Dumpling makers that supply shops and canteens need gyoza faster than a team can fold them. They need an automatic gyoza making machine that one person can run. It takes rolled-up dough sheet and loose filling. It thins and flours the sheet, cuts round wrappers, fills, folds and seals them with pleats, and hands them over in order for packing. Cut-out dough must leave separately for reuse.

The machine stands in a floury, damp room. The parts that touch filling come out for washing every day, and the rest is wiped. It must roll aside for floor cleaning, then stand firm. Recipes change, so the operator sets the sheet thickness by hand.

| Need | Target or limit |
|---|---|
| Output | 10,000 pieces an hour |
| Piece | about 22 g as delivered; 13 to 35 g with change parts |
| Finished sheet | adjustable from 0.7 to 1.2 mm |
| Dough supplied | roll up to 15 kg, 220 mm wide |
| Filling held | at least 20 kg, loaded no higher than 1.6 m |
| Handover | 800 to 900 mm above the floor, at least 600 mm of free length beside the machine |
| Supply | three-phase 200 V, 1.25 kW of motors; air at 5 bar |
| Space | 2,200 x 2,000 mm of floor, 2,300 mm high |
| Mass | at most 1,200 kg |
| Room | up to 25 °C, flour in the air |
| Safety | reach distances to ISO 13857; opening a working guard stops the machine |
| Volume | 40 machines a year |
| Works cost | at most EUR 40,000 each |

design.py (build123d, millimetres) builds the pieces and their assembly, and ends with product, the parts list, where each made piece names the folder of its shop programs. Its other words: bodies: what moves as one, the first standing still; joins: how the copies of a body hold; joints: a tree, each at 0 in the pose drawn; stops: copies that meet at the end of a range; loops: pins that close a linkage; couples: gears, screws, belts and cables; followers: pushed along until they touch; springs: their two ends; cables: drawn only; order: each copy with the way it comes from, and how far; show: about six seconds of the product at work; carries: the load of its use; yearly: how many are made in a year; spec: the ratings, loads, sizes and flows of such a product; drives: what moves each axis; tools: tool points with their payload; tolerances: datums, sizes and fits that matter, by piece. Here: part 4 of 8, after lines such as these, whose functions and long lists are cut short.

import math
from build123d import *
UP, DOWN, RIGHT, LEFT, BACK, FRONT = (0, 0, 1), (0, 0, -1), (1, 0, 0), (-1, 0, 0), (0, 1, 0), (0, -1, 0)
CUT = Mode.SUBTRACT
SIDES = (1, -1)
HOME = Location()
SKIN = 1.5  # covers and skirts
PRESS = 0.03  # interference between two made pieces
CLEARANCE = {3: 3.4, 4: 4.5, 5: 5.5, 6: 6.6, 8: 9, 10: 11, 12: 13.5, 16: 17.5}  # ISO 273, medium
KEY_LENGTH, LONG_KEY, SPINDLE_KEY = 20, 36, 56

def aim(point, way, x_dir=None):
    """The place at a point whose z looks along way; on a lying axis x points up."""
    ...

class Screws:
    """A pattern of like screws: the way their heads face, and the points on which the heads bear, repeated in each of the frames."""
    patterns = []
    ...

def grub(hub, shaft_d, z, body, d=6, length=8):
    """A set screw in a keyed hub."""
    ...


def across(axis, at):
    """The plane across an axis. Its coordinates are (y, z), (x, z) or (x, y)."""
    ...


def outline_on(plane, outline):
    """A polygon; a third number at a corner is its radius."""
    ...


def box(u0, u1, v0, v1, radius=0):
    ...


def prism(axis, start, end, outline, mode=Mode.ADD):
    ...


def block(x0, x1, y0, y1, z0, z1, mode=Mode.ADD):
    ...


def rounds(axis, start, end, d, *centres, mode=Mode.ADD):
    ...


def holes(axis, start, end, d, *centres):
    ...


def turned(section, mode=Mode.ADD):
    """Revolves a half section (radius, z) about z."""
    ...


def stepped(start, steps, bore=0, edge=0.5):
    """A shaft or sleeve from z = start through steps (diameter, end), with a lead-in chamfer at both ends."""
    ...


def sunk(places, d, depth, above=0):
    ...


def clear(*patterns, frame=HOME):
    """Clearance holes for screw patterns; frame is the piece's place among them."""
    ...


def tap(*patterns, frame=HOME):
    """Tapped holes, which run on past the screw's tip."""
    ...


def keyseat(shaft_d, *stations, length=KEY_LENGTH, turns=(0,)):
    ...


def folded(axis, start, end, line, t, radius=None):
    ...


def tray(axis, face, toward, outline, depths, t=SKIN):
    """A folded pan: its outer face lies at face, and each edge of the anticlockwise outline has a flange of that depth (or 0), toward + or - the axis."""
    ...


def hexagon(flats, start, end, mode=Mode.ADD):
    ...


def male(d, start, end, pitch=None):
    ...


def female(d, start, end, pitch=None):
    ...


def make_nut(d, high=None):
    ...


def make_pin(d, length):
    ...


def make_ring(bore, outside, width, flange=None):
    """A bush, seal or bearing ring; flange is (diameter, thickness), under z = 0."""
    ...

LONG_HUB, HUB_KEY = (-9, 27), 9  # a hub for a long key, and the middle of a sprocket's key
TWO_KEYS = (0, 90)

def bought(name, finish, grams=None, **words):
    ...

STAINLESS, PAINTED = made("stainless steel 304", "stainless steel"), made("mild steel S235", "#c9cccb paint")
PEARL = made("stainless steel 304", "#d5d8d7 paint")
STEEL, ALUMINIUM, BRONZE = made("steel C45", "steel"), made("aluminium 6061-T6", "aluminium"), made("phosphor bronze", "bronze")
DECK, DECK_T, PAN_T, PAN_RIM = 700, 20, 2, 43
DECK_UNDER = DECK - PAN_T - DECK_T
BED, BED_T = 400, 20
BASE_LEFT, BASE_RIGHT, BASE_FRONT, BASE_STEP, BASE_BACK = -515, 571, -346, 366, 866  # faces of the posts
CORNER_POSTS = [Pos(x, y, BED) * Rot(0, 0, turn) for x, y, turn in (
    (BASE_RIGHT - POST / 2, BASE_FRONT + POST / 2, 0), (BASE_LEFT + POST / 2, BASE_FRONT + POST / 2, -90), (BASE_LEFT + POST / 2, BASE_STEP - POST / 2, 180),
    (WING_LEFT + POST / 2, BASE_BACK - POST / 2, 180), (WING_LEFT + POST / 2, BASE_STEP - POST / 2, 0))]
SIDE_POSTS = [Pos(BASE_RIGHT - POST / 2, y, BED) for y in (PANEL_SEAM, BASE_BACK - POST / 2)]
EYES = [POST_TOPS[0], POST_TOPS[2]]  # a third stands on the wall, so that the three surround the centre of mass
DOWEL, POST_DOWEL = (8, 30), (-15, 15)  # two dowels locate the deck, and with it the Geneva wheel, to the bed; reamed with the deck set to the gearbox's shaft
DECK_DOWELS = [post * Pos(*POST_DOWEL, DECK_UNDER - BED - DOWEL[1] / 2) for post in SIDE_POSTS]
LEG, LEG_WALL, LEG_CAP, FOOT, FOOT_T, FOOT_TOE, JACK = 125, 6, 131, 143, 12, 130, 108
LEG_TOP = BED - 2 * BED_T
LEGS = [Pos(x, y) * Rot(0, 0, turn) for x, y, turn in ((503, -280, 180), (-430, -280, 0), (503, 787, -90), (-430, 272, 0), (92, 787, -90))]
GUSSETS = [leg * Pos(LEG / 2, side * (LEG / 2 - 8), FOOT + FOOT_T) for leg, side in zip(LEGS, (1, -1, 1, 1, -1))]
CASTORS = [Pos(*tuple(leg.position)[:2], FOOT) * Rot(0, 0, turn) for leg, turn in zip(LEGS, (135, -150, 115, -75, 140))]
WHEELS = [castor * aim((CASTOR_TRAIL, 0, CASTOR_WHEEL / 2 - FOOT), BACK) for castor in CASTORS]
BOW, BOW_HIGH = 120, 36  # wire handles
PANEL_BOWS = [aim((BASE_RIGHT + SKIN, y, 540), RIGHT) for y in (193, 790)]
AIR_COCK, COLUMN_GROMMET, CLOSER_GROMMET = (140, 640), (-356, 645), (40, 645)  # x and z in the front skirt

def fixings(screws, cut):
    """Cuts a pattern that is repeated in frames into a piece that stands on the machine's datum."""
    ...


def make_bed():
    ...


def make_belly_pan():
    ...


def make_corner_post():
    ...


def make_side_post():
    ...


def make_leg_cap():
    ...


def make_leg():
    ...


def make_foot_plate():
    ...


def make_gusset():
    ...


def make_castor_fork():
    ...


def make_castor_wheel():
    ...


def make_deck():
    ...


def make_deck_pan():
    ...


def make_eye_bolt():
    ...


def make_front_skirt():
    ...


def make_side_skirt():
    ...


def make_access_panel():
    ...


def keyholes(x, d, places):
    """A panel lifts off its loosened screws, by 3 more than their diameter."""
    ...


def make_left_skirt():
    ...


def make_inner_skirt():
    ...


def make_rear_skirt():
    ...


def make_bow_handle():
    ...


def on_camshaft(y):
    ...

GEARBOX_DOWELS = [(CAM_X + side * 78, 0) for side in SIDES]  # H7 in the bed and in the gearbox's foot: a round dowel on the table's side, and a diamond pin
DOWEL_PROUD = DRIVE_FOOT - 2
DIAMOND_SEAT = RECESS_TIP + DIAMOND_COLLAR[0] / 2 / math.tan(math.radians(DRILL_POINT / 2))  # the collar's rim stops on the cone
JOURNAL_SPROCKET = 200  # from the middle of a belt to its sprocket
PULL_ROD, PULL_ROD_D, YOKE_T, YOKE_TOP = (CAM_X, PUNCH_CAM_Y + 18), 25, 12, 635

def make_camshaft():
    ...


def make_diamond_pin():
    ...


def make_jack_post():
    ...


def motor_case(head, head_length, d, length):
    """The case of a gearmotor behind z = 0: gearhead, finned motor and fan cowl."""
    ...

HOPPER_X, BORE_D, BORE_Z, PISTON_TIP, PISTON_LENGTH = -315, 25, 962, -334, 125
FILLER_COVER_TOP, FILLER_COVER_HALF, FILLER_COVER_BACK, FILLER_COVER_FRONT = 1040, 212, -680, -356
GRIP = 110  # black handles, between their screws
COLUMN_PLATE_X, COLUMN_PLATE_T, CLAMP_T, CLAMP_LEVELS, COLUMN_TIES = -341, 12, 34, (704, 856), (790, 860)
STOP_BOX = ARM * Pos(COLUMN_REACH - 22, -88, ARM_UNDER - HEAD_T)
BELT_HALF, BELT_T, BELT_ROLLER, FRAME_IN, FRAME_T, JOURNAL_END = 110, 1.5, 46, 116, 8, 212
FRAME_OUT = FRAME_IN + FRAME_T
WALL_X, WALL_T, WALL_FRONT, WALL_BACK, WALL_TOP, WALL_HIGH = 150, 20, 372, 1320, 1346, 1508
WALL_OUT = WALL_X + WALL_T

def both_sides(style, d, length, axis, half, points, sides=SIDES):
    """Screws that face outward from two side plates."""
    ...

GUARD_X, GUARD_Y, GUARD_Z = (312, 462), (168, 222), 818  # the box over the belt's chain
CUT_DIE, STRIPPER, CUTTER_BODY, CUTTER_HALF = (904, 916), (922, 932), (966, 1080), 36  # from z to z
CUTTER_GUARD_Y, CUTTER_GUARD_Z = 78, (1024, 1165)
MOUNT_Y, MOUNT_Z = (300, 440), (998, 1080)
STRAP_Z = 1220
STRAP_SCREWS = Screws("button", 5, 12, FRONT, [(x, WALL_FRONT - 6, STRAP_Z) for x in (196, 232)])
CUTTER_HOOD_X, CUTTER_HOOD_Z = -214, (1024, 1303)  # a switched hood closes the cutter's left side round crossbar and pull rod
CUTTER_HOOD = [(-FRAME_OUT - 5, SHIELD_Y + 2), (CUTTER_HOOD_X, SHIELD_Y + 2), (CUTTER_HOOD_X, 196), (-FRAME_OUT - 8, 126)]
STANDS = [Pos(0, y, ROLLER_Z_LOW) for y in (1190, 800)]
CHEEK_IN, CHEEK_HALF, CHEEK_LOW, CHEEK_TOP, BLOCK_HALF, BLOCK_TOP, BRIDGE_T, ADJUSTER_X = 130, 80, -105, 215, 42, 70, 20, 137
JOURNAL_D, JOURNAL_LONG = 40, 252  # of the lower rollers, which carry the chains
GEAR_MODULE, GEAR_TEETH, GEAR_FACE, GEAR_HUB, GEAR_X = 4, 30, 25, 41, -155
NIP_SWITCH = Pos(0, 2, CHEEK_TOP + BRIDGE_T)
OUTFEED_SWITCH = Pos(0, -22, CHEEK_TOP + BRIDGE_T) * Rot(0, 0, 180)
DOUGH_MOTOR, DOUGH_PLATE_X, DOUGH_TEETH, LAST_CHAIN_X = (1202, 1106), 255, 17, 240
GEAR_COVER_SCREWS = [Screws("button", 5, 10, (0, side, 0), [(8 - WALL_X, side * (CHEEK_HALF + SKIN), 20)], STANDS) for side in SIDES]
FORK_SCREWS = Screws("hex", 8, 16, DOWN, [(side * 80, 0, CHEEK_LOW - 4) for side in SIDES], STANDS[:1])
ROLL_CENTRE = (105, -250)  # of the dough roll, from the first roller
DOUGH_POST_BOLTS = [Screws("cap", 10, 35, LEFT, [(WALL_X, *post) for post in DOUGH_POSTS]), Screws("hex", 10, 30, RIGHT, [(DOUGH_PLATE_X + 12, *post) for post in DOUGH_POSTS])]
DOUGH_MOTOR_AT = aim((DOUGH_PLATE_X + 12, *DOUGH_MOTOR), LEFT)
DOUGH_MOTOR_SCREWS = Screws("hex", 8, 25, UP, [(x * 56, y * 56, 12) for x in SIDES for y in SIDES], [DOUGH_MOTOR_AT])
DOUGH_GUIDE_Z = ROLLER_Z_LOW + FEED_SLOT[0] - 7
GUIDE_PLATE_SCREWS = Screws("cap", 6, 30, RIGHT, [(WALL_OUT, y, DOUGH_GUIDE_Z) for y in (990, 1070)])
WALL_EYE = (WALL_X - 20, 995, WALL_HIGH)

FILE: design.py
def make_gear_cover():
    face = GEAR_X - GEAR_HUB - 8
    with BuildPart() as cover:
        tray("x", face, 1, box(-CHEEK_HALF - SKIN, CHEEK_HALF + SKIN, -84, 196), [-WALL_X - face + lap for lap in (-0.5, 16, -0.5, 16)])
        clear(*GEAR_COVER_SCREWS)
    return cover.part


def make_dough_guide():
    with BuildPart() as guide:
        prism("z", DOUGH_GUIDE_Z - 8, DOUGH_GUIDE_Z + 8, box(-120, WALL_X, 960, 1106, 3))
        tap(GUIDE_PLATE_SCREWS)
    return guide.part

def make_roll_fork():
    (y, z), half = ROLL_CENTRE, CHEEK_IN - 4
    with BuildPart() as fork:
        folded("y", -30, y + 26, [(half, z - 28), (half, CHEEK_LOW), (-half, CHEEK_LOW), (-half, z - 28)], 4)
        prism("x", -half, half, [(30, CHEEK_LOW + 1), (30, CHEEK_LOW - 30, 10), (y - 26, z + 26, 6), (y - 10.2, z + 26, 3), (y - 10.2, z - 10, 10), (y + 10.2, z - 10, 10), (y + 10.2, z + 26, 3), (y + 30, z + 26), (y + 30, CHEEK_LOW + 1)], CUT)
        prism("x", -half, half, [(-31, CHEEK_LOW - 45), (-31, z - 30), (y - 24, z - 30)], CUT)
        clear(FORK_SCREWS)
    return fork.part


def make_roll_spindle():
    with BuildPart() as spindle:
        stepped(-138, [(20, -121), (30, 121), (20, 138)], edge=1)
    return spindle.part


def make_motor_post():
    with BuildPart() as post:
        rounds("z", 0, DOUGH_PLATE_X - WALL_OUT, 28)
        holes("z", 0, 24, 10)
        holes("z", DOUGH_PLATE_X - WALL_OUT - 24, DOUGH_PLATE_X - WALL_OUT, 10)
    return post.part


def make_motor_plate():
    y, z = DOUGH_MOTOR
    with BuildPart() as plate:
        prism("x", DOUGH_PLATE_X, DOUGH_PLATE_X + 12, box(y - 103, y + 111, z - 108, z + 76, 12))
        holes("x", DOUGH_PLATE_X, DOUGH_PLATE_X + 12, JOURNAL_D + 14, DOUGH_MOTOR)
        clear(DOUGH_POST_BOLTS[1])
        fixings(DOUGH_MOTOR_SCREWS, clear)
    return plate.part


def make_dough_motor():
    with BuildPart() as motor:  # it has no fan of its own: that of the motor box cools it, at any speed of the inverter
        motor_case(140, 115, 158, 263)
        holes("z", -40, 0, JOURNAL_D + 0.4)
        block(70, 115, -40, 40, -220, -140)  # terminal box
        tap(DOUGH_MOTOR_SCREWS)
    return motor.part


def make_dough_motor_shaft():
    face = DOUGH_MOTOR_AT.position.X
    with BuildPart() as shaft:
        stepped(-39.5, [(JOURNAL_D, face - JOURNAL_SPROCKET + LONG_HUB[1] + 1.5)])
        keyseat(JOURNAL_D, face - JOURNAL_SPROCKET + HUB_KEY, face - LAST_CHAIN_X + HUB_KEY, length=LONG_KEY, turns=TWO_KEYS)
    return shaft.part


# ================================================================ drive housing and the boxes behind it
HOUSING_FRONT, HOUSING_BACK, HOUSING_SEAM, HOUSING_SIDE, SHELF, SHELF_T, BAR = 370, 870, 376, 568, 1037, 6, 30
DRIVE_COVER_TOP = WALL_TOP + 2
HOUSING_POSTS = [(392, 387), (553, 387), (392, 853), (490, 853), (553, 800)]
POST_ROWS_Y, POST_ROWS_X = (738, 1005), (752, 993)  # heights of the cross holes
HOUSING_POST_SCREWS = Screws("cap", 8, 35, DOWN, [(*post, DECK_UNDER) for post in HOUSING_POSTS])
HOUSING_FRONT_SCREWS = Screws("button", 5, 10, FRONT, [(x, HOUSING_FRONT + 0.5, z) for x, _ in HOUSING_POSTS[:2] for z in POST_ROWS_Y])
HOUSING_BACK_SCREWS = Screws("button", 5, 10, BACK, [(x, HOUSING_BACK - 0.5, z) for x, _ in HOUSING_POSTS[2:4] for z in POST_ROWS_Y])
HOUSING_DOOR_SCREWS = Screws("button", 5, 10, RIGHT, [(HOUSING_SIDE + SKIN, y, z) for _, y in HOUSING_POSTS[1::3] for z in POST_ROWS_X])
HOUSING_BOW = aim((HOUSING_SIDE + SKIN, 607, 856), RIGHT, BACK)
HOUSING_BOW_SCREWS = Screws("button", 5, 10, DOWN, [(side * BOW / 2, 0, -SKIN) for side in SIDES], [HOUSING_BOW])
COVER_BARS = (1328, STRAP_Z)
COVER_BAR_SCREWS = Screws("cap", 8, 35, LEFT, [(WALL_X, WALL_FRONT + 12, z) for z in COVER_BARS])
DRIVE_COVER_SCREWS = [Screws("button", 5, 10, FRONT, [(WALL_X + 12, HOUSING_FRONT, z) for z in (740, 960)]), Screws("button", 5, 10, FRONT, [(x, HOUSING_FRONT, COVER_BARS[0]) for x in (196, 350)]),
                      Screws("button", 5, 10, UP, [(WALL_X + 12, 715, DRIVE_COVER_TOP)])]
REAR_COVER_X, MOTOR_BOX, MOTOR_BOX_X, AIR_BOX, AIR_BOX_X, VALVE_COVER, VALVE_COVER_X = 290, (1108, 1321, 1000, 1260), 568, (874, 1104, 842, 1124), 542, (905, 1095, 845, 1120), 622
REAR_COVER_SCREWS = [Screws("button", 5, 10, BACK, [(WALL_X + 12, WALL_BACK + SKIN, z) for z in (760, 1440)]), Screws("button", 5, 10, UP, [(WALL_X + 12, y, WALL_HIGH + SKIN) for y in (950, 1080)])]
REAR_STOP, REAR_WAY = Pos(230, 1285, WALL_HIGH + SKIN), (270, 1000)  # a stop button where the dough is loaded
CLIP, CLIP_T, CLIP_HOLE = 25, 3, 16
MOTOR_BOX_CLIPS = [aim((MOTOR_BOX_X, y, z), RIGHT, way) for y, way in ((MOTOR_BOX[0] + SKIN, DOWN), (MOTOR_BOX[1] - SKIN, UP)) for z in (MOTOR_BOX[2] + 20, MOTOR_BOX[3] - 20)]
MOTOR_BOX_SCREWS = Screws("button", 5, 8, UP, [(0, CLIP_HOLE, SKIN)], MOTOR_BOX_CLIPS)
VALVE_CLIPS = [aim((AIR_BOX_X + 3, y, z), LEFT, way) for y, z, way in ((1070, VALVE_COVER[2] + SKIN, FRONT), (928, VALVE_COVER[3] - SKIN, BACK))]
VALVE_COVER_SCREWS = Screws("button", 5, 8, FRONT, [(0, -SKIN, -CLIP_HOLE)], VALVE_CLIPS)
VALVES, REGULATOR = aim((AIR_BOX_X + 3, 1000, 1030), RIGHT), aim((AIR_BOX_X + 3, 1000, 910), RIGHT, BACK)
LOUVRES = [(sum(MOTOR_BOX[:2]) / 2, z) for z in (1060, 1130, 1200)]
LOUVRE = (100, 16, 7)  # long, wide, high
# A filter fan under the box blows 150 m3/h up round the dough motor's fins, and out of 210 cm2 of slots high in the back: its 300 W of losses warm the air by 6 K
FAN, FAN_SIDE, FAN_DEEP, FAN_BORE, FAN_PITCH = aim((440, DOUGH_MOTOR[0], MOTOR_BOX[2]), DOWN), 140, 50, 132, 124.5
FAN_SCREWS = Screws("button", 4, 10, DOWN, [(x * FAN_PITCH / 2, y * FAN_PITCH / 2, -SKIN) for x in SIDES for y in SIDES], [FAN])
OUTLET_SLOT, OUTLET_SLOTS = (105, 8), [(x, 1244 - 13 * k) for x in (358, 473) for k in range(13)]
MOTOR_BOX_STUD = Screws("button", 5, 10, FRONT, [(547, MOTOR_BOX[0], 1200)])


def make_housing_post():
    with BuildPart() as post:
        block(-BAR / 2, BAR / 2, -BAR / 2, BAR / 2, DECK, SHELF - SHELF_T)
        holes("z", DECK, DECK + 18, 8)
        holes("y", -BAR / 2, BAR / 2, 5, *[(0, z) for z in POST_ROWS_Y])
        holes("x", 2, BAR / 2, 5, *[(0, z) for z in POST_ROWS_X])
    return post.part


def make_shelf():
    with BuildPart() as shelf:
        prism("z", SHELF - SHELF_T, SHELF, box(HOUSING_SEAM + 0.5, HOUSING_SIDE - 0.5, HOUSING_FRONT, HOUSING_BACK, 2))  # the door lifts past its edge
        prism("z", SHELF - SHELF_T, SHELF, CABLE_SLOT, CUT)
        tap(CABINET_SCREWS, ENTRY_SCREWS)
    return shelf.part


def make_housing_front():
    with BuildPart() as panel:
        prism("y", HOUSING_FRONT + 0.5, HOUSING_FRONT + 2, box(HOUSING_SEAM + 1, HOUSING_SIDE - 0.5, DECK + 1, SHELF - SHELF_T - 0.5, 1))
        clear(HOUSING_FRONT_SCREWS)
    return panel.part


def make_housing_back():
    with BuildPart() as panel:
        prism("y", HOUSING_BACK - 2, HOUSING_BACK - 0.5, [(REAR_COVER_X, DECK + 1), (HOUSING_SIDE - 0.5, DECK + 1), (HOUSING_SIDE - 0.5, SHELF - SHELF_T - 0.5), (HOUSING_SEAM, SHELF - SHELF_T - 0.5), (HOUSING_SEAM, WALL_TOP - 1), (REAR_COVER_X, WALL_TOP - 1)])
        holes("y", HOUSING_BACK - 2, HOUSING_BACK, WIDE_WAY_D, AIR_WAY)
        clear(HOUSING_BACK_SCREWS)
    return panel.part


def make_housing_door():
    with BuildPart() as panel:
        prism("x", HOUSING_SIDE, HOUSING_SIDE + SKIN, box(HOUSING_FRONT + 0.5, HOUSING_BACK - 0.5, DECK + 1, SHELF - SHELF_T - 0.5, 1))
        keyholes(HOUSING_SIDE, HOUSING_DOOR_SCREWS.d, HOUSING_DOOR_SCREWS.local)
        fixings(HOUSING_BOW_SCREWS, clear)
    return panel.part


def make_cover_bar():
    with BuildPart() as bar:
        block(WALL_OUT, 365, 0, 24, -10, 10)
        holes("x", WALL_OUT, WALL_OUT + 20, 8, (12, 0))
        holes("y", 0, 15, 5, (196, 0), (232, 0), (350, 0))
    return bar.part


def make_drive_cover():
    with BuildPart() as cover:
        folded("x", WALL_X + 2, HOUSING_SEAM, [(HOUSING_BACK, DRIVE_COVER_TOP), (HOUSING_FRONT, DRIVE_COVER_TOP), (HOUSING_FRONT, DECK + 1)], 2)
        clear(*DRIVE_COVER_SCREWS, STRAP_SCREWS, DUSTER_FOOT_SCREWS)
        holes("z", WALL_TOP, DRIVE_COVER_TOP, SMALL_WAY_D, DUSTER_WAY)
        holes("y", HOUSING_FRONT, WALL_FRONT, WAY_D, COVER_WAY)
        clear(SWITCH_SCREWS, frame=LID_SWITCH.inverse())
    return cover.part


def make_rear_cover():
    lapped, short = REAR_COVER_X - WALL_X - 3, REAR_COVER_X - WALL_OUT - 1
    with BuildPart() as cover:
        tray("x", REAR_COVER_X, -1, box(HOUSING_BACK + 2, WALL_BACK + SKIN, DECK + 2, WALL_HIGH + SKIN), (short, lapped, lapped, 0))
        prism("x", REAR_COVER_X - SKIN, REAR_COVER_X, box(MOTOR_BOX[0] + 8, MOTOR_BOX[1] - 14, MOTOR_BOX[2] + 8, MOTOR_BOX[3] - 12, 10), CUT)
        sunk([REAR_STOP], PANEL_HOLE, SKIN)
        holes("z", WALL_HIGH, WALL_HIGH + SKIN, ARM_WAY_D, REAR_WAY)
        clear(*REAR_COVER_SCREWS)
    return cover.part


def make_rear_cover_cheek():
    with BuildPart() as cheek:
        prism("y", HOUSING_BACK + 0.5, HOUSING_BACK + 2, box(WALL_X + 3, REAR_COVER_X, DRIVE_COVER_TOP + 1, WALL_HIGH + SKIN, 2 * SKIN))
    return cheek.part


def box_half(size, end):
    """Two of these, welded, are the four walls of a box."""
    width, height = (size[1] - size[0]) / 2, (size[3] - size[2]) / 2
    folded("x", REAR_COVER_X, end, [(width, SKIN - height), (width, height), (-width, height)], SKIN)


def box_halves(size):
    return [Pos(0, (size[0] + size[1]) / 2, (size[2] + size[3]) / 2) * Rot(turn, 0, 0) for turn in (0, 180)]


def make_motor_box_half():
    place = box_halves(MOTOR_BOX)[0]
    with BuildPart() as half:  # top and back
        box_half(MOTOR_BOX, MOTOR_BOX_X)
        with BuildSketch(across("y", MOTOR_BOX[1] - place.position.Y)):
            with Locations(*[(x, z - place.position.Z) for x, z in OUTLET_SLOTS]):
                SlotOverall(*OUTLET_SLOT)
        extrude(amount=SKIN, dir=FRONT, mode=CUT)
    return half.part


def make_motor_box_floor():
    place = box_halves(MOTOR_BOX)[1]
    with BuildPart() as half:  # floor and front
        box_half(MOTOR_BOX, MOTOR_BOX_X)
        sunk([place.inverse() * FAN], FAN_BORE, SKIN)
        sunk([place.inverse() * screw for screw in FAN_SCREWS.places], CLEARANCE[4], SKIN)
        clear(MOTOR_BOX_STUD, frame=place)
    return half.part


def filter_frame(deep):
    prism("z", 0, deep, box(-FAN_SIDE / 2, FAN_SIDE / 2, -FAN_SIDE / 2, FAN_SIDE / 2, 6))
    holes("z", 0, deep - 3, FAN_BORE)
    with Locations(*[(side * 46, 8 * k, deep) for side in SIDES for k in range(-5, 6)], *[(0, side * y, deep) for side in SIDES for y in (32, 40, 48, 56)]):
        Box(34, 5, 6, mode=CUT)
    tap(FAN_SCREWS)


def make_filter_fan():
    with BuildPart() as fan:  # frame, finger guard and motor; the rotor is left out
        filter_frame(FAN_DEEP)
        rounds("z", 4, FAN_DEEP, 50)
    return fan.part


def make_motor_box_end():
    long, wide, high = LOUVRE
    with BuildPart() as plate:
        prism("z", 0, SKIN, box(*MOTOR_BOX))
        for centre in LOUVRES:
            for lift, mode in ((SKIN, Mode.ADD), (0, CUT)):
                loft([Pos(*centre, lift) * outline_on(across("y", y), [(-long / 2, 0), (long / 2, 0), (long / 2 - rise, rise), (rise - long / 2, rise)])
                      for y, rise in ((-wide / 2, high), (wide / 2, 0.05))], ruled=True, mode=mode)
        sunk([MOTOR_BOX_END.inverse() * place for place in MOTOR_BOX_SCREWS.places], CLEARANCE[5], SKIN)
    return plate.part


MOTOR_BOX_END = aim((MOTOR_BOX_X, 0, 0), RIGHT, BACK)


def make_air_box_half():
    with BuildPart() as half:
        box_half(AIR_BOX, AIR_BOX_X)
        holes("y", 0, AIR_BOX[1], WIDE_WAY_D, (AIR_WAY[0], (AIR_BOX[2] + AIR_BOX[3]) / 2 - AIR_WAY[1]))
    return half.part


def make_valve_plate():
    with BuildPart() as plate:
        prism("x", AIR_BOX_X, AIR_BOX_X + 3, box(*AIR_BOX, 2 * SKIN))
        holes("x", AIR_BOX_X, AIR_BOX_X + 3, WIDE_WAY_D, VALVE_WAY)
        fixings(VALVE_SCREWS, tap)
        fixings(REGULATOR_SCREWS, tap)
    return plate.part


def make_valve_cover():
    with BuildPart() as cover:
        tray("x", VALVE_COVER_X, -1, box(*VALVE_COVER), [VALVE_COVER_X - AIR_BOX_X - 3.5] * 4)
        fixings(VALVE_COVER_SCREWS, clear)
    return cover.part


def make_angle_clip():
    with BuildPart() as clip:
        folded("x", -12, 12, [(CLIP, 0), (0, 0), (0, -CLIP)], CLIP_T)
        holes("z", -CLIP_T, 0, 5, (0, CLIP_HOLE))
        holes("y", 0, CLIP_T, 5, (0, -CLIP_HOLE))
    return clip.part


# ================================================================ control cabinet
CABINET_BACK, CABINET_EDGE, DOOR_X, DOOR_DEEP, CABINET_TOP, CHASSIS_X = 378, 555, 578, 21, 1738, 396
CABINET_SCREWS = Screws("hex", 8, 16, UP, [(x, y, SHELF + SKIN) for x in (430, 525) for y in (430, 770)])
CABLE_SLOT, ENTRY_PLATE, ENTRY_T = box(415, 525, 520, 700, 12), (403, 537, 508, 712), 6
ENTRY_SCREWS = Screws("button", 5, 20, UP, [(x, y, SHELF + SKIN + ENTRY_T) for x in (ENTRY_PLATE[0] + 6, ENTRY_PLATE[1] - 6) for y in (ENTRY_PLATE[2] + 6, ENTRY_PLATE[3] - 6)])
# A filter fan low in the rear side and an exit filter above it carry off the 130 W that the inverters and the other units lose
CABINET_FAN, CABINET_EXIT = [aim((466, HOUSING_BACK, z), BACK) for z in (1270, 1650)]
EXIT_FILTER_DEEP = 25
CABINET_VENT_SCREWS = Screws("button", 4, 10, DOWN, [screw.position for screw in FAN_SCREWS.local], [CABINET_FAN, CABINET_EXIT])
DOOR_LOW = SHELF + 4
PANEL_HOLE = 22.3  # IEC 60947-5-1, 22 mm control devices
LAMPS = [aim((DOOR_X, y, 1497), RIGHT) for y in (498, 566)]
ISOLATOR, DOOR_STOP, LATCH = aim((DOOR_X, 538, 1390), RIGHT), aim((DOOR_X, 528, 1286), RIGHT), aim((DOOR_X, 446, 1387), RIGHT)
SPEED_DIAL, DOUGH_DIAL = aim((461, HOUSING_FRONT, 1271), FRONT), aim((468, HOUSING_FRONT, 1113), FRONT)
DOOR_DEVICES = [*LAMPS, ISOLATOR, DOOR_STOP, LATCH]
KEEPER_X, LATCH_CAM, SEAL_LIP = 540, 40, 3
CAM_SEAT = KEEPER_X - 3 - DOOR_X
LATCH_SCREW = Screws("button", 6, 12, DOWN, [(0, 0, CAM_SEAT - 4)], [LATCH], "latch")
DOOR_HINGE_D = 12
DOOR_HINGES = [Pos(CABINET_EDGE + 1, HOUSING_BACK + DOOR_HINGE_D / 2, z) for z in (1220, 1620)]
EARTH_STUDS = [aim((CHASSIS_X, 450, 1160), RIGHT, BACK), aim((470, 470, DECK), UP, BACK), aim((DOOR_X - SKIN, 740, 1240), LEFT, BACK)]  # chassis, deck, door
PANEL_THREAD = [male(22, (0, 0, 0), (0, 0, -20), 1)]
DEVICES = {  # name: high, wide, deep, and where on the chassis (y, z)
    "Breaker": ((110, 76, 84), [(538, 1390)]), "Inverter": ((128, 68, 125), [(470, 1620), (560, 1620), (650, 1620)]), "Power supply": ((125, 56, 110), [(770, 1620)]),
    "Controller": ((90, 150, 78), [(730, 1460)]), "Safety relay": ((100, 45, 112), [(660, 1320)]), "Contactor": ((78, 45, 86), [(720, 1320), (780, 1320)]), "Terminal rail": ((46, 300, 48), [(620, 1110)])}
DEVICE_PLACES = {name: [aim((CHASSIS_X, y, z), RIGHT) for y, z in places] for name, (_, places) in DEVICES.items()}


def device_screws(high, frames):
    return Screws("button", 4, 10, UP, [(side * (high / 2 + 7), 0, 4) for side in SIDES], frames)


DEVICE_SCREWS = [device_screws(size[0], DEVICE_PLACES[name]) for name, (size, _) in DEVICES.items()]
VALVE_SIZE, REGULATOR_SIZE = (110, 110, 55), (110, 44, 50)
VALVE_SCREWS, REGULATOR_SCREWS = device_screws(VALVE_SIZE[0], [VALVES]), device_screws(REGULATOR_SIZE[0], [REGULATOR])
BOARD_AT, BOARD_SIZE, BOARD_T, BOARD_POST = aim((CHASSIS_X + 8, 720, 1205), RIGHT, BACK), (110, 60), 1.6, 8
BOARD_HOLES = [(x * (BOARD_SIZE[0] / 2 - 5), y * (BOARD_SIZE[1] / 2 - 5)) for x in SIDES for y in SIDES]
BOARD_PLUGS = [(-36, 22), (27, 22), (27, -22)]  # supply, inputs, valves
BOARD_SCREWS = Screws("cap", 3, 12, UP, [(*hole, BOARD_T) for hole in BOARD_HOLES], [BOARD_AT])


def end_plate(back, edge, z):
    """The plate that closes one end of a folded channel; it is welded all round, and ground flush."""
    prism("z", z, z + SKIN, [(back, HOUSING_FRONT, 2 * SKIN), (edge, HOUSING_FRONT), (edge, HOUSING_BACK), (back, HOUSING_BACK, 2 * SKIN)])


def make_cabinet():
    with BuildPart() as cabinet:
        folded("z", SHELF + SKIN, CABINET_TOP - SKIN, [(CABINET_EDGE, HOUSING_BACK), (CABINET_BACK, HOUSING_BACK), (CABINET_BACK, HOUSING_FRONT), (CABINET_EDGE, HOUSING_FRONT)], SKIN)
        sunk([SPEED_DIAL, DOUGH_DIAL], PANEL_HOLE, SKIN)
        holes("y", HOUSING_BACK - SKIN, HOUSING_BACK, 16.4, MAINS_INLET)
        sunk([CABINET_FAN, CABINET_EXIT], FAN_BORE, SKIN)
        fixings(CABINET_VENT_SCREWS, clear)
    return cabinet.part


def make_exit_filter():
    with BuildPart() as exit_filter:  # frame, grille and filter mat
        filter_frame(EXIT_FILTER_DEEP)
    return exit_filter.part


def make_cabinet_roof():
    with BuildPart() as roof:
        end_plate(CABINET_BACK, CABINET_EDGE, CABINET_TOP - SKIN)
    return roof.part


def make_cabinet_floor():
    with BuildPart() as floor:
        end_plate(CABINET_BACK, CABINET_EDGE, SHELF)
        prism("z", SHELF, SHELF + SKIN, CABLE_SLOT, CUT)
        clear(CABINET_SCREWS, ENTRY_SCREWS)
    return floor.part


def make_entry_plate():
    low, top = SHELF + SKIN, SHELF + SKIN + ENTRY_T
    with BuildPart() as plate:  # its membrane is pierced for each cable, and closes round it
        prism("z", low, top, box(*ENTRY_PLATE, 6))
        clear(ENTRY_SCREWS)
        for cable in CABLES:
            for (_, start, _), (_, end, _) in zip(cable["through"], cable["through"][1:]):
                if (start[2] - low) * (end[2] - low) < 0 and ENTRY_PLATE[0] < start[0] < ENTRY_PLATE[1] and ENTRY_PLATE[2] < start[1] < ENTRY_PLATE[3]:
                    holes("z", low, top, cable["d"], start[:2])
    return plate.part


MAINS_INLET = (520, 1170)


def make_cabinet_door():
    edge = DOOR_X - DOOR_DEEP
    with BuildPart() as door:
        folded("z", DOOR_LOW + SKIN, CABINET_TOP - SKIN, [(edge, HOUSING_FRONT), (DOOR_X, HOUSING_FRONT), (DOOR_X, HOUSING_BACK), (edge, HOUSING_BACK)], SKIN)
        sunk(DOOR_DEVICES, PANEL_HOLE, SKIN)
    return door.part


def make_door_end():
    with BuildPart() as end:
        end_plate(DOOR_X, DOOR_X - DOOR_DEEP, 0)
    return end.part


def make_door_seal():
    edge = lambda inset, radius: box(HOUSING_FRONT + inset, HOUSING_BACK - inset, SHELF + inset, CABINET_TOP - inset, radius)
    with BuildPart() as seal:  # the door squeezes its lip from 3 to 2
        prism("x", CABINET_EDGE - 8, CABINET_EDGE, edge(SKIN, 1))
        prism("x", CABINET_EDGE, CABINET_EDGE + SEAL_LIP, edge(0, 1))
        prism("x", CABINET_EDGE - 8, CABINET_EDGE + SEAL_LIP, edge(7, 3), CUT)
    return seal.part


def make_hinge_half(upper):
    r = DOOR_HINGE_D / 2
    with BuildPart() as half:
        turned([(3.6, 0), (r, 0), (r, 30, 4), (0, 30), (0, 23), (3.6, 23)] if upper else [(0, -30), (r, -30, 4), (r, 0), (3.5, 0), (3.5, 21), (2.5, 22), (0, 22)])
        way = 1 if upper else -1
        block(way * 1.5, way * r, -r, -4, way, way * 26)  # its tail is welded on
    return half.part


def make_latch_keeper():
    y, z = tuple(LATCH.position)[1:]
    with BuildPart() as keeper:
        folded("z", z - 15, z + 15, [(KEEPER_X - 30, HOUSING_FRONT + SKIN), (KEEPER_X, HOUSING_FRONT + SKIN), (KEEPER_X, y - LATCH_CAM + 14)], 3)
    return keeper.part


def make_latch():
    with BuildPart() as latch:
        prism("z", 0, 4, box(-62, 62, -13, 13, 12))
        panel_device()
        holes("z", -28, 4, 10.1)
    return latch.part


def make_latch_handle():
    with BuildPart() as handle:
        prism("z", 4.1, 8, box(-36, 52, -7, 7, 6))
        stepped(CAM_SEAT, [(14, -28.1), (10, 6)])
        block(-4, 4, -4, 4, CAM_SEAT - 3.5, CAM_SEAT)
        tap(LATCH_SCREW)
    return handle.part


def make_latch_cam():
    with BuildPart() as cam:  # its ramps draw the door onto the seal
        prism("y", -10, LATCH_CAM, [(-12, CAM_SEAT - 4), (12, CAM_SEAT - 4), (12, CAM_SEAT - 2.5), (5, CAM_SEAT), (-5, CAM_SEAT), (-12, CAM_SEAT - 2.5)])
        block(-4.1, 4.1, -4.1, 4.1, CAM_SEAT - 4, CAM_SEAT, CUT)
    return cam.part


def make_earth_stud():
    with BuildPart() as stud:
        stepped(0, [(12, 3), (6, 14)], edge=0.3)
    return stud.part


def make_earth_tag():
    with BuildPart() as tag:
        prism("z", 0, 0.8, [(-6, -6, 5.9), (6, -6, 3), (12, -2), (12, 2), (6, 6, 3), (-6, 6, 5.9)])
        rounds("x", 11, 21.5, 4.9, (0, 2))
        holes("z", 0, 1, 6.4)
    return tag.part


def make_chassis():
    with BuildPart() as chassis:
        folded("z", 1065, 1712, [(CABINET_BACK + SKIN, 412), (CHASSIS_X, 412), (CHASSIS_X, 835), (CABINET_BACK + SKIN, 835)], 2)
        for screws in (*DEVICE_SCREWS, BOARD_SCREWS):
            sunk(screws.places, screws.d, screws.length + 1)
    return chassis.part


def make_device(high, wide, deep):
    """A control unit on its two lugs, with a terminal step above and below its front."""
    with BuildPart() as unit:
        prism("y", -wide / 2, wide / 2, [(-high / 2, 0), (high / 2, 0), (high / 2, 0.7 * deep), (0.32 * high, 0.7 * deep), (0.32 * high, deep), (-0.32 * high, deep), (-0.32 * high, 0.7 * deep), (-high / 2, 0.7 * deep)])
        block(-high / 2 - 14, high / 2 + 14, -8, 8, 0, 4)
        holes("z", 0, 4, CLEARANCE[4], *[(side * (high / 2 + 7), 0) for side in SIDES])
        with Locations(*[(side * 0.41 * high, 10 * (k - (wide // 10 - 1) / 2), 0.7 * deep) for side in SIDES for k in range(min(wide // 10, 30))]):
            Box(5, 5, 8, mode=CUT)
    return unit.part


def make_inverter():
    high, wide, deep = DEVICES["Inverter"][0]
    with BuildPart() as inverter:
        add(make_device(high, wide, deep))
        with Locations(*[(0, 5.5 * k, 29) for k in range(-5, 6)]):
            Box(high, 3.5, 50, mode=CUT)  # the heat sink's channels stand upright
    return inverter.part


def make_valve_board():
    with BuildPart() as board:  # four 24 V valve drivers
        with BuildSketch():
            Rectangle(*BOARD_SIZE)
            with Locations(*BOARD_HOLES):
                Circle(1.6, mode=CUT)
        extrude(amount=BOARD_T)
    return board.part


def panel_device(*steps, plate=None):
    stepped(-28, [(22, 0), *steps])
    if plate:
        prism("z", 0, plate[2], box(-plate[0] / 2, plate[0] / 2, -plate[1] / 2, plate[1] / 2, 3))


def make_lamp():
    with BuildPart() as lamp:
        panel_device((30, 6))
        turned([(0, 6), (12, 6), (12, 17, 9), (0, 17)])
    return lamp.part


def make_isolator():
    with BuildPart() as isolator:
        panel_device((78, 20), plate=(104, 104, 5))
        prism("z", 20, 44, box(-36, 36, -8, 8, 6))
        block(-4, 4, -4, 4, CHASSIS_X + DEVICES["Breaker"][0][2] - DOOR_X, -20)
    return isolator.part


def make_stop_body():
    with BuildPart() as body:
        panel_device((30, 18))
    return body.part


def make_stop_head():
    with BuildPart() as head:
        turned([(0, 18), (12, 18), (12, 24), (20, 24), (20, 36, 7), (0, 36)])
    return head.part


COLUMN_STOP = STOP_BOX * aim((68, 0, -58), RIGHT)


def make_speed_dial():
    with BuildPart() as dial:
        panel_device((56, 5), (28, 22), plate=(116, 88, 3))
        rounds("z", 3, 9, 14, (-44, 14))
    return dial.part


def make_dough_dial():
    with BuildPart() as dial:
        panel_device((34, 8), (22, 22), plate=(58, 50, 5))
    return dial.part


AIR_COCK_AT = aim((AIR_COCK[0], BASE_FRONT - SKIN, AIR_COCK[1]), FRONT)


def make_air_cock():
    with BuildPart() as cock:
        stepped(-10, [(16, 0), (24, 30), (12, 38)])
        rounds("y", -78, 0, 14, (0, 17))
        rounds("y", -74, -36, 20, (0, 17))
    return cock.part


# ================================================================ flour duster
DUSTER_HALF, DUSTER_Y, DUSTER_HALF_LONG, DUSTER_LOW, DUSTER_TOP, DUSTER_AXIS, DUSTER_ROTOR = 147, 505, 120, 1352, 1634, 1440, 60
DUSTER_OUT = DUSTER_HALF + 3
DUSTER = Pos(0, DUSTER_Y, 0)
BRUSH = (340, 1390)  # y and z of the green bar
DUSTER_FOOT_SCREWS = Screws("hex", 6, 20, UP, [(WALL_X + 14, DUSTER_Y + side * 50, DRIVE_COVER_TOP + 3) for side in SIDES])
DUSTER_SCREWS = Screws("hex", 5, 12, RIGHT, [(DUSTER_OUT + 3, DUSTER_Y + side * 90, 1385) for side in SIDES])
DUSTER_MOTOR_SCREWS = Screws("button", 4, 10, LEFT, [(DUSTER_HALF, DUSTER_Y + y, DUSTER_AXIS + z) for y, z in ((-40, -16), (0, 42), (40, -16))])
BLUE_COVER, BLUE_COVER_X = (385, 625, 1407, 1563), (176, 240)
BLUE_POSTS = [(DUSTER_Y + side * 90, 1535) for side in SIDES]
BLUE_SCREWS = Screws("button", 5, 10, RIGHT, [(BLUE_COVER_X[1], *post) for post in BLUE_POSTS])
BRUSH_SCREWS = both_sides("cap", 6, 16, "x", DUSTER_OUT, [BRUSH], sides=(1,))
BRUSH_KNOB = aim((-DUSTER_OUT, *BRUSH), LEFT)
ROTOR = aim((0, DUSTER_Y, DUSTER_AXIS), RIGHT)
ROTOR_GRUB = grub(ROTOR, 8, DUSTER_HALF - 16, "duster", 6, 8)
FLUTES, FLUTE_D, FLUTE_DEEP = 24, 3, 0.5  # 2 g of flour a turn; at 30 rpm a flute empties every 11 mm of the sheet, and the falling flour spreads between
SWEEPER = (DUSTER_Y + 38, DUSTER_AXIS - 32)  # y and z of the brush that sweeps the flutes out
SWEEPER_SCREWS = both_sides("button", 5, 10, "x", DUSTER_OUT, [SWEEPER])
SWEEPER_AT = aim((0, *SWEEPER), RIGHT, (0, DUSTER_Y - SWEEPER[0], DUSTER_AXIS - SWEEPER[1]))
DUSTER_BOW = aim((0, DUSTER_Y - 25, DUSTER_TOP + SKIN), UP)
DUSTER_BOW_SCREWS = Screws("button", 5, 10, DOWN, [(side * BOW / 2, 0, -SKIN) for side in SIDES], [DUSTER_BOW])
LIFTING_BOWS = [aim((side * DUSTER_OUT, DUSTER_Y - 25, 1600), (side, 0, 0), BACK) for side in SIDES]
LIFTING_BOW_SCREWS = Screws("button", 5, 10, DOWN, [(side * BOW / 2, 0, DUSTER_HALF - DUSTER_OUT) for side in SIDES], LIFTING_BOWS)
DUSTER_MOTOR = "worm gear motor 24 V 30 rpm, 1.8 N m, 58 x 40, shaft 8 mm, flange mounted"


def make_duster_side():
    front, back, (y, z) = DUSTER_Y - DUSTER_HALF_LONG, DUSTER_Y + DUSTER_HALF_LONG, BRUSH
    with BuildPart() as side:
        prism("x", DUSTER_HALF, DUSTER_OUT, [(front, DUSTER_LOW, 3), (back, DUSTER_LOW, 3), (back, DUSTER_TOP), (front, DUSTER_TOP), (front, z + 10, 3), (y - 10, z + 10, 9), (y - 10, z - 10, 9), (front, z - 10, 3)])
        holes("x", DUSTER_HALF, DUSTER_OUT, 10, (DUSTER_Y, DUSTER_AXIS))
        holes("x", DUSTER_HALF, DUSTER_OUT, 5, *BLUE_POSTS)
        clear(DUSTER_MOTOR_SCREWS, *BRUSH_SCREWS, *SWEEPER_SCREWS)
        fixings(LIFTING_BOW_SCREWS, clear)
        tap(DUSTER_SCREWS)
    return side.part


def make_duster_wall():
    throat = DUSTER_ROTOR / 2 + 0.5 + SKIN
    with BuildPart() as wall:
        folded("x", -DUSTER_HALF, DUSTER_HALF, [(4 - DUSTER_HALF_LONG, DUSTER_TOP), (4 - DUSTER_HALF_LONG, 1530), (-throat, DUSTER_AXIS + 14), (-throat, DUSTER_AXIS + 1), (-70, DUSTER_AXIS - 18), (-70, DUSTER_LOW + 2)], SKIN)
    return wall.part


def make_duster_lid():
    with BuildPart() as lid:
        tray("z", DUSTER_TOP + SKIN, -1, box(-DUSTER_OUT - 3.5, DUSTER_OUT + 3.5, DUSTER_Y - DUSTER_HALF_LONG - 3.5, DUSTER_Y + DUSTER_HALF_LONG + 3.5), [11] * 4)
        fixings(DUSTER_BOW_SCREWS, clear)
    return lid.part


def make_duster_rotor():
    half, r = DUSTER_HALF - 1, FLUTE_D / 2
    with BuildPart(mode=Mode.PRIVATE) as flute:
        rounds("z", -BELT_HALF, BELT_HALF, FLUTE_D)
        with Locations(*[(0, 0, side * BELT_HALF) for side in SIDES]):
            Sphere(r)
    with BuildPart() as rotor:
        stepped(-half, [(DUSTER_ROTOR, half)], edge=1)
        for side in SIDES:
            holes("z", side * half, side * (half - 26), 8.05)
        holes("x", -DUSTER_ROTOR / 2, 0, 6, (0, DUSTER_HALF - 16))
        with PolarLocations(DUSTER_ROTOR / 2 + r - FLUTE_DEEP, FLUTES, 180 / FLUTES):
            add(flute.part, mode=CUT)
    return rotor.part


def make_duster_brush():
    reach = math.dist(SWEEPER, (DUSTER_Y, DUSTER_AXIS)) - DUSTER_ROTOR / 2
    with BuildPart() as brush:  # its bristles are 2 longer, and are drawn as the rotor bends them
        rounds("z", -DUSTER_HALF, DUSTER_HALF, 12)
        block(0, reach, -1.5, 1.5, -BELT_HALF - 5, BELT_HALF + 5)
        for side in SIDES:
            holes("z", side * DUSTER_HALF, side * (DUSTER_HALF - 12), 5)
    return brush.part


def make_rotor_stub():
    with BuildPart() as stub:
        r = 5 + PRESS / 2
        turned([(0, -24), (3.5, -24), (4, -23.5), (4, -3), (r - 0.5, -3), (r, -2.5), (r, 0), (8, 0), (8, 4.5), (7.5, 5), (0, 5)])
    return stub.part

def make_duster_motor():
    with BuildPart() as motor:
        prism("z", DUSTER_OUT, DUSTER_OUT + 12, [(-25, -54, 6), (52, -14, 6), (52, 14, 6), (-25, 54, 6)])
        prism("z", DUSTER_OUT + 12, DUSTER_OUT + 52, box(-20, 38, -28, 28, 8))
        rounds("y", -100, -28, 38, (14, DUSTER_OUT + 32))
        holes("z", DUSTER_OUT, DUSTER_OUT + 30, 8.2)
        tap(DUSTER_MOTOR_SCREWS, frame=ROTOR)
    return motor.part


def make_duster_foot():
    with BuildPart() as foot:
        folded("y", DUSTER_Y - DUSTER_HALF_LONG, DUSTER_Y + DUSTER_HALF_LONG, [(DUSTER_OUT, 1402), (DUSTER_OUT, DRIVE_COVER_TOP), (BLUE_COVER_X[1] + 10, DRIVE_COVER_TOP)], 3)
        clear(DUSTER_FOOT_SCREWS, DUSTER_SCREWS)
        holes("z", DRIVE_COVER_TOP, DRIVE_COVER_TOP + 3, SMALL_WAY_D, DUSTER_WAY)
    return foot.part


def make_blue_cover():
    with BuildPart() as cover:
        tray("x", BLUE_COVER_X[1], -1, box(*BLUE_COVER), [BLUE_COVER_X[1] - BLUE_COVER_X[0]] * 4)
        holes("z", BLUE_COVER[2], BLUE_COVER[2] + SKIN, SMALL_WAY_D, DUSTER_WAY)
        clear(BLUE_SCREWS)
    return cover.part


def make_cover_post():
    length = BLUE_COVER_X[1] - SKIN - DUSTER_OUT
    with BuildPart() as post:
        hexagon(10, 0, length)
        rounds("z", -6, 0, 5)
        holes("z", length - 12, length, 5)
    return post.part


def make_green_bar():
    with BuildPart() as bar:
        rounds("z", -DUSTER_HALF, DUSTER_HALF, 16)
        for side in SIDES:
            holes("z", side * DUSTER_HALF, side * (DUSTER_HALF - 17), 6)
    return bar.part


# ================================================================ table guards
GUARD_LOW, GUARD_TOP, LID_T, GUARD_FRONT, GUARD_SIDE, GUARD_REAR, PANE_X, PANE_T = DECK + 3, 1014, 6, -455, 405, 364, 415, 5
GUARD_LINE = [(-300, -260), (-105, GUARD_FRONT), (238, GUARD_FRONT), (GUARD_SIDE, -288), (GUARD_SIDE, -222)]
REAR_GUARD_LINE = [(-FRAME_OUT - 5, GUARD_REAR), (-280, GUARD_REAR), (-354, 290), (-354, 216)]
SIDE_GUARD = (254, 366)
GUARD_TAIL, GUARD_WING = (-351, -209), (348, 134)  # the table guard runs on to the filler's cover, and beside the outlet both guards turn in to the belt's sides
WINDOW, OPENING, JOINT_PLATE = (-62, 158, 709, 886), (-37, 118, 690, 886), (0, 130, 889, 1012)


def inside(line, facet, along, z):
    """A place on a guard's inner face: x runs along the facet and y points in."""
    a, b = Vector(line[facet]), Vector(line[facet + 1])
    way = (b - a).normalized()
    return aim(a + way * along + Vector(0, 0, z), UP, way) * Pos(0, SKIN, 0)


SIDE_GUARD_LINE = [(GUARD_SIDE, y) for y in SIDE_GUARD]
BRACKETS = [inside(*place, DECK) for place in ((GUARD_LINE, 0, 45), (GUARD_LINE, 1, 27), (GUARD_LINE, 1, 293), (GUARD_LINE, 2, 200), (SIDE_GUARD_LINE, 0, 80), (REAR_GUARD_LINE, 0, 111))]
BRACKET_FOOT_SCREWS = Screws("button", 6, 16, UP, [(0, y, 3) for y in (120, 140)], BRACKETS)
GUARD_FLOOR_SCREWS = Screws("button", 5, 8, DOWN, [(0, y, -PAN_T) for y in (20, 80)], BRACKETS[1:3])
BRACKET_SCREWS = Screws("button", 5, 8, FRONT, [(0, -SKIN, z) for z in (74, 106)], BRACKETS)
LID_CLIPS = [inside(*place, GUARD_TOP) for place in ((GUARD_LINE, 0, 60), (GUARD_LINE, 2, 120), (REAR_GUARD_LINE, 1, 52), (SIDE_GUARD_LINE, 0, 56))]
PANE_CLIPS = [Pos(PANE_X, y, GUARD_TOP) * Rot(0, 0, 90) for y in (-25, 75)]
REAR_CLIP, LID_FLAG = inside(REAR_GUARD_LINE, 2, 56, GUARD_TOP), Pos(200, 352, GUARD_TOP) * Rot(0, 0, -90)  # the flag is what the lid's switch sees
LID_SCREWS, REAR_LID_SCREWS, PANE_CLIP_SCREWS = [Screws("button", 5, 10, UP, [(0, CLIP_HOLE, LID_T)], clips) for clips in (LID_CLIPS[:2] + LID_CLIPS[3:], [LID_CLIPS[2], REAR_CLIP], PANE_CLIPS + [LID_FLAG])]
LID_SEAM, LID_LEFT = 124, -353  # behind the seam a small part of the lid stays on the machine
PANE_SCREWS = Screws("button", 5, 10, FRONT, [(0, -PANE_T, -CLIP_HOLE)], PANE_CLIPS)
GUARD_GRIPS = [inside(*place, 875) * aim((0, -SKIN, 0), FRONT) for place in ((GUARD_LINE, 0, 100), (GUARD_LINE, 2, 98), (SIDE_GUARD_LINE, 0, 30))]
GUARD_GRIP_SCREWS = Screws("button", 6, 12, DOWN, [(side * GRIP / 2, 0, -SKIN) for side in SIDES], GUARD_GRIPS)
LID_GRIPS = [aim((x, y, GUARD_TOP + LID_T), UP, BACK) for x, y in ((-35, -262), (270, -88))]
LID_GRIP_SCREWS = Screws("button", 6, 16, DOWN, [(side * GRIP / 2, 0, -LID_T) for side in SIDES], LID_GRIPS)
BACK_GUARD_T, BACK_GUARD_FOOT = 3, 28
BACK_GUARD_SCREWS = Screws("button", 6, 16, UP, [(x, GUARD_REAR - 18, DECK + BACK_GUARD_T) for x in (-105, -45, 100)])
WINDOW_SCREWS = Screws("button", 5, 12, FRONT, [(-50, GUARD_FRONT - PANE_T, z) for z in (761, 861)])
JOINT_SCREWS = Screws("button", 5, 10, FRONT, [(x, GUARD_FRONT - 2, z) for x in (12, 32) for z in (900, 1000)])
SWITCH_SIZE, SWITCH_GAP = (30, 20, 22), 4  # each faces the foot of its guard
GUARD_SWITCHES = [inside(*place, DECK) * Pos(0, SWITCH_GAP + SWITCH_SIZE[1] / 2, 0) for place in ((GUARD_LINE, 0, 94), (SIDE_GUARD_LINE, 0, 31), (REAR_GUARD_LINE, 1, 52))]
SWITCH_REACH = SWITCH_GAP + SWITCH_SIZE[1] / 2
COVER_SWITCH = Pos(-450, FILLER_COVER_HALF - SKIN - SWITCH_REACH, DECK) * Rot(0, 0, 180)
LID_SWITCH = aim((220, HOUSING_FRONT, GUARD_TOP - CLIP_T - SWITCH_REACH), FRONT, LEFT)
HOPPER_SWITCH = Pos(HOPPER_X, 150, GUARD_TOP + LID_T)  # its head is turned up, to the hopper's flange
HOOD_SWITCH = Pos(CUTTER_HOOD_X - SWITCH_REACH, 250, GUARD_TOP + LID_T) * Rot(0, 0, 90)
GUARD_SWITCHES += [stand * switch for switch in (NIP_SWITCH, OUTFEED_SWITCH) for stand in STANDS] + [COVER_SWITCH, LID_SWITCH, HOPPER_SWITCH, HOOD_SWITCH]
SWITCH_SCREWS = Screws("button", 4, 16, UP, [(side * (SWITCH_SIZE[0] / 2 + 7), 0, 4) for side in SIDES], GUARD_SWITCHES)
SWITCH_NUTS = [place * aim((0, 0, -4 - wall), DOWN) for place, wall in zip(SWITCH_SCREWS.places[-6:], (2, 2, *[LID_T] * 4))]

# Ways for cables and hoses
DECK_WAYS = [(470, 560), (470, 660), (300, 620), (-175, -265), (-305, 245), (255, -275)]
WALL_WAY, COVER_WAY, DUSTER_WAY, AIR_WAY, VALVE_WAY = (420, 1112), (300, 790), (205, 595), (440, 920), (935, 955)
FLOOR_WAYS, LID_WAY = [(92, -400), (275, -372)], (-285, 295)
SMALL_WAY_D, ARM_WAY_D, WAY_D, WIDE_WAY_D = 12, 20, 32, 50


def grommet(hole, long):
    return bought(f"push-in cable grommet for a {hole} mm hole, {long} long", "black rubber", material="rubber EPDM")


def make_grommet(hole, long):
    return make_ring(hole - 4, hole, long, (hole + 6, 1.5))


def notch(line, start, end, top):
    """Cuts a guard's first facet away from below, between two distances along it."""
    with Locations(inside(line, 0, (start + end) / 2, (DECK + top) / 2)):
        Box(end - start, 4 * SKIN, top - DECK, mode=CUT)


def make_guard_floor():
    edge = BASE_FRONT - 2 * PAN_T - 0.5
    (left, _), (right, _), deep = *GUARD_LINE[1:3], edge - GUARD_FRONT
    with BuildPart() as floor:  # closes the guard from below, where it overhangs the deck
        prism("z", DECK - PAN_T, DECK, [(*corner, 2) for corner in ((left - deep, edge), (left, GUARD_FRONT), (right, GUARD_FRONT), (right + deep, edge))])
        holes("z", DECK - PAN_T, DECK, WAY_D, FLOOR_WAYS[0])
        holes("z", DECK - PAN_T, DECK, ARM_WAY_D, FLOOR_WAYS[1])
        fixings(GUARD_FLOOR_SCREWS, clear)
    return floor.part


def make_table_guard():
    with BuildPart() as guard:
        line = [GUARD_TAIL, *GUARD_LINE[1:], (GUARD_WING[0], -GUARD_WING[1])]
        folded("z", GUARD_LOW, GUARD_TOP, line, SKIN)
        notch(line, 0, 26, CLAMP_LEVELS[1] + CLAMP_T + 3)  # round the column's plate
        prism("y", GUARD_FRONT, GUARD_FRONT + SKIN, box(*OPENING, 3), CUT)
        clear(WINDOW_SCREWS, JOINT_SCREWS)
        fixings(BRACKET_SCREWS, clear)
        fixings(GUARD_GRIP_SCREWS, clear)
    return guard.part


def make_side_guard():
    with BuildPart() as guard:
        line = [GUARD_WING, *SIDE_GUARD_LINE]
        folded("z", GUARD_LOW, GUARD_TOP, line, SKIN)
        notch(line, 33, 103, GUARD_Z + 3)  # over the chain's guard
        fixings(BRACKET_SCREWS, clear)
        fixings(GUARD_GRIP_SCREWS, clear)
    return guard.part


def make_rear_guard():
    with BuildPart() as guard:
        folded("z", GUARD_LOW, GUARD_TOP, REAR_GUARD_LINE, SKIN)
        fixings(BRACKET_SCREWS, clear)
    return guard.part


def make_back_guard():
    with BuildPart() as guard:  # closes the table from the deck to the cutter, between the rear guard and the wall
        folded("x", REAR_GUARD_LINE[0][0] + 1, WALL_X - 1, [(GUARD_REAR - BACK_GUARD_FOOT, DECK), (GUARD_REAR, DECK), (GUARD_REAR, CUT_DIE[0] - 2)], BACK_GUARD_T)
        block(-20, 70, GUARD_REAR - BACK_GUARD_FOOT, GUARD_REAR, DECK, DECK + 2 * BACK_GUARD_T + 1, CUT)  # round a rail post and a deck bolt
        clear(BACK_GUARD_SCREWS)
    return guard.part


def make_guard_bracket():
    with BuildPart() as bracket:
        folded("x", -14, 14, [(0, 120), (0, 0), (152, 0)], 3)
        clear(BRACKET_FOOT_SCREWS)
        tap(BRACKET_SCREWS, GUARD_FLOOR_SCREWS)
    return bracket.part


def make_window():
    with BuildPart() as window:
        prism("y", GUARD_FRONT - PANE_T, GUARD_FRONT, box(*WINDOW, 3))
        clear(WINDOW_SCREWS)
    return window.part


def make_joint_plate():
    with BuildPart() as plate:
        prism("y", GUARD_FRONT - 2, GUARD_FRONT, box(*JOINT_PLATE, 2))
        clear(JOINT_SCREWS)
    return plate.part


def make_lid():
    back, cutter = GUARD_REAR + 2, FRAME_OUT + 11
    with BuildPart() as lid:  # it lifts off, and frees the filler's block
        prism("z", GUARD_TOP, GUARD_TOP + LID_T, [(*corner, 6) for corner in (
            (-107, GUARD_FRONT - 4), (240, GUARD_FRONT - 4), (428, -271), (428, back), (WALL_X + 8, back), (WALL_X + 8, MOUNT_Y[0] - 4), (cutter, MOUNT_Y[0] - 4), (cutter, CUTTER_GUARD_Y - 4),
            (-cutter, CUTTER_GUARD_Y - 4), (-cutter, LID_SEAM - 1), (-250, LID_SEAM - 1), (-250, -140), (LID_LEFT, -140), (LID_LEFT, -213))])
        for screws in (LID_SCREWS, PANE_CLIP_SCREWS, LID_GRIP_SCREWS):
            fixings(screws, clear)
    return lid.part


def make_rear_lid():
    back, hood, cutter, (x, y), slot = GUARD_REAR + 2, CUTTER_HOOD[1], -FRAME_OUT - 11, PULL_ROD, PULL_ROD_D / 2 + 2
    with BuildPart() as lid:
        prism("z", GUARD_TOP, GUARD_TOP + LID_T, [(*corner, 4) for corner in (
            (cutter, LID_SEAM + 1), (cutter, y - slot), (x - slot, y - slot), (x - slot, y + slot), (cutter, y + slot), (cutter, hood[1] + 4), (hood[0] - 4, hood[1] + 4), (hood[0] - 4, back),
            (-282, back), (LID_LEFT - 2, 293), (LID_LEFT - 2, 136), (-250, 136), (-250, LID_SEAM + 1))])
        holes("z", GUARD_TOP, GUARD_TOP + LID_T, SMALL_WAY_D, LID_WAY)
        fixings(REAR_LID_SCREWS, clear)
        for switch in (HOPPER_SWITCH, HOOD_SWITCH):
            clear(SWITCH_SCREWS, frame=switch.inverse())
    return lid.part


def make_pane():
    with BuildPart() as pane:
        prism("x", PANE_X, PANE_X + PANE_T, box(-150, 200, 892, GUARD_TOP - 1, 3))
        fixings(PANE_SCREWS, clear)
    return pane.part


# ================================================================ parts list: how each piece is modelled, what it is, and where its copies stand
PIECES = {
    "Bed": (make_bed, STAINLESS, [HOME]),
    "Belly pan": (make_belly_pan, STAINLESS, [HOME]),
    "Corner post": (make_corner_post, STAINLESS, CORNER_POSTS),
    "Side post": (make_side_post, STAINLESS, SIDE_POSTS),
    "Jack post": (make_jack_post, STAINLESS, [HOME]),
    "Dowel": (lambda: make_pin(*DOWEL), {"bought": "ISO2338 8x30"}, DECK_DOWELS + [Pos(*GEARBOX_DOWELS[0], BED + DOWEL_PROUD - DOWEL[1])]),
    "Diamond pin": (make_diamond_pin, bought("diamond locating pin, hardened, shank 8 p6 x 14, collar 11 x 2, head 7.9 x 14, lands 1.6", "steel"), [Pos(*GEARBOX_DOWELS[1], DIAMOND_SEAT)]),
    "Leg cap": (make_leg_cap, STAINLESS, [leg * Pos(0, 0, LEG_TOP) for leg in LEGS]),
    "Leg": (make_leg, STAINLESS, [leg * Pos(0, 0, FOOT + FOOT_T) for leg in LEGS]),
    "Foot plate": (make_foot_plate, {**STAINLESS, "threads": [female(16, (x, 0, 0), (x, 0, FOOT_T)) for x in (0, JACK)]}, [leg * Pos(0, 0, FOOT) for leg in LEGS]),
    "Gusset": (make_gusset, STAINLESS, GUSSETS),
    "Castor fork": (make_castor_fork, bought("swivel castor 100, nylon wheel, stem M16, 400 kg", "stainless steel", threads=[male(16, (0, 0, 0), (0, 0, 20))]), CASTORS),
    "Castor wheel": (make_castor_wheel, bought("swivel castor 100, nylon wheel, stem M16, 400 kg", "white plastic", material="PA6"), WHEELS),
    "Nut M16": (lambda: make_nut(16), {"bought": "ISO4032 M16"}, [leg * Pos(JACK, 0, z) for z in (FOOT + FOOT_T, 58) for leg in LEGS]),
    "Deck": (make_deck, PAINTED, [HOME]),
    "Deck pan": (make_deck_pan, STAINLESS, [HOME]),
    "Eye bolt": (make_eye_bolt, bought("eye bolt DIN 580 M16, long shank", "stainless steel", threads=[male(16, (0, 0, 0), (0, 0, -44))]),
        [Pos(*eye) * Rot(0, 0, 30) for eye in EYES] + [Pos(*WALL_EYE) * Rot(0, 0, 90)]),
    "Front skirt": (make_front_skirt, STAINLESS, [HOME]),
    "Side skirt": (make_side_skirt, STAINLESS, [HOME]),
    "Access panel": (make_access_panel, PEARL, [HOME]),
    "Left skirt": (make_left_skirt, STAINLESS, [HOME]),
    "Inner skirt": (make_inner_skirt, STAINLESS, [HOME]),
    "Rear skirt": (make_rear_skirt, STAINLESS, [HOME]),
    "Bow handle": (make_bow_handle, bought("bow handle 10 x 120, M5", "stainless steel", threads=[female(5, (side * BOW / 2, 0, 0), (side * BOW / 2, 0, 12)) for side in SIDES]),
        PANEL_BOWS + [HOUSING_BOW, DUSTER_BOW] + LIFTING_BOWS),
    "Camshaft": (make_camshaft, STEEL, [on_camshaft(0)]),
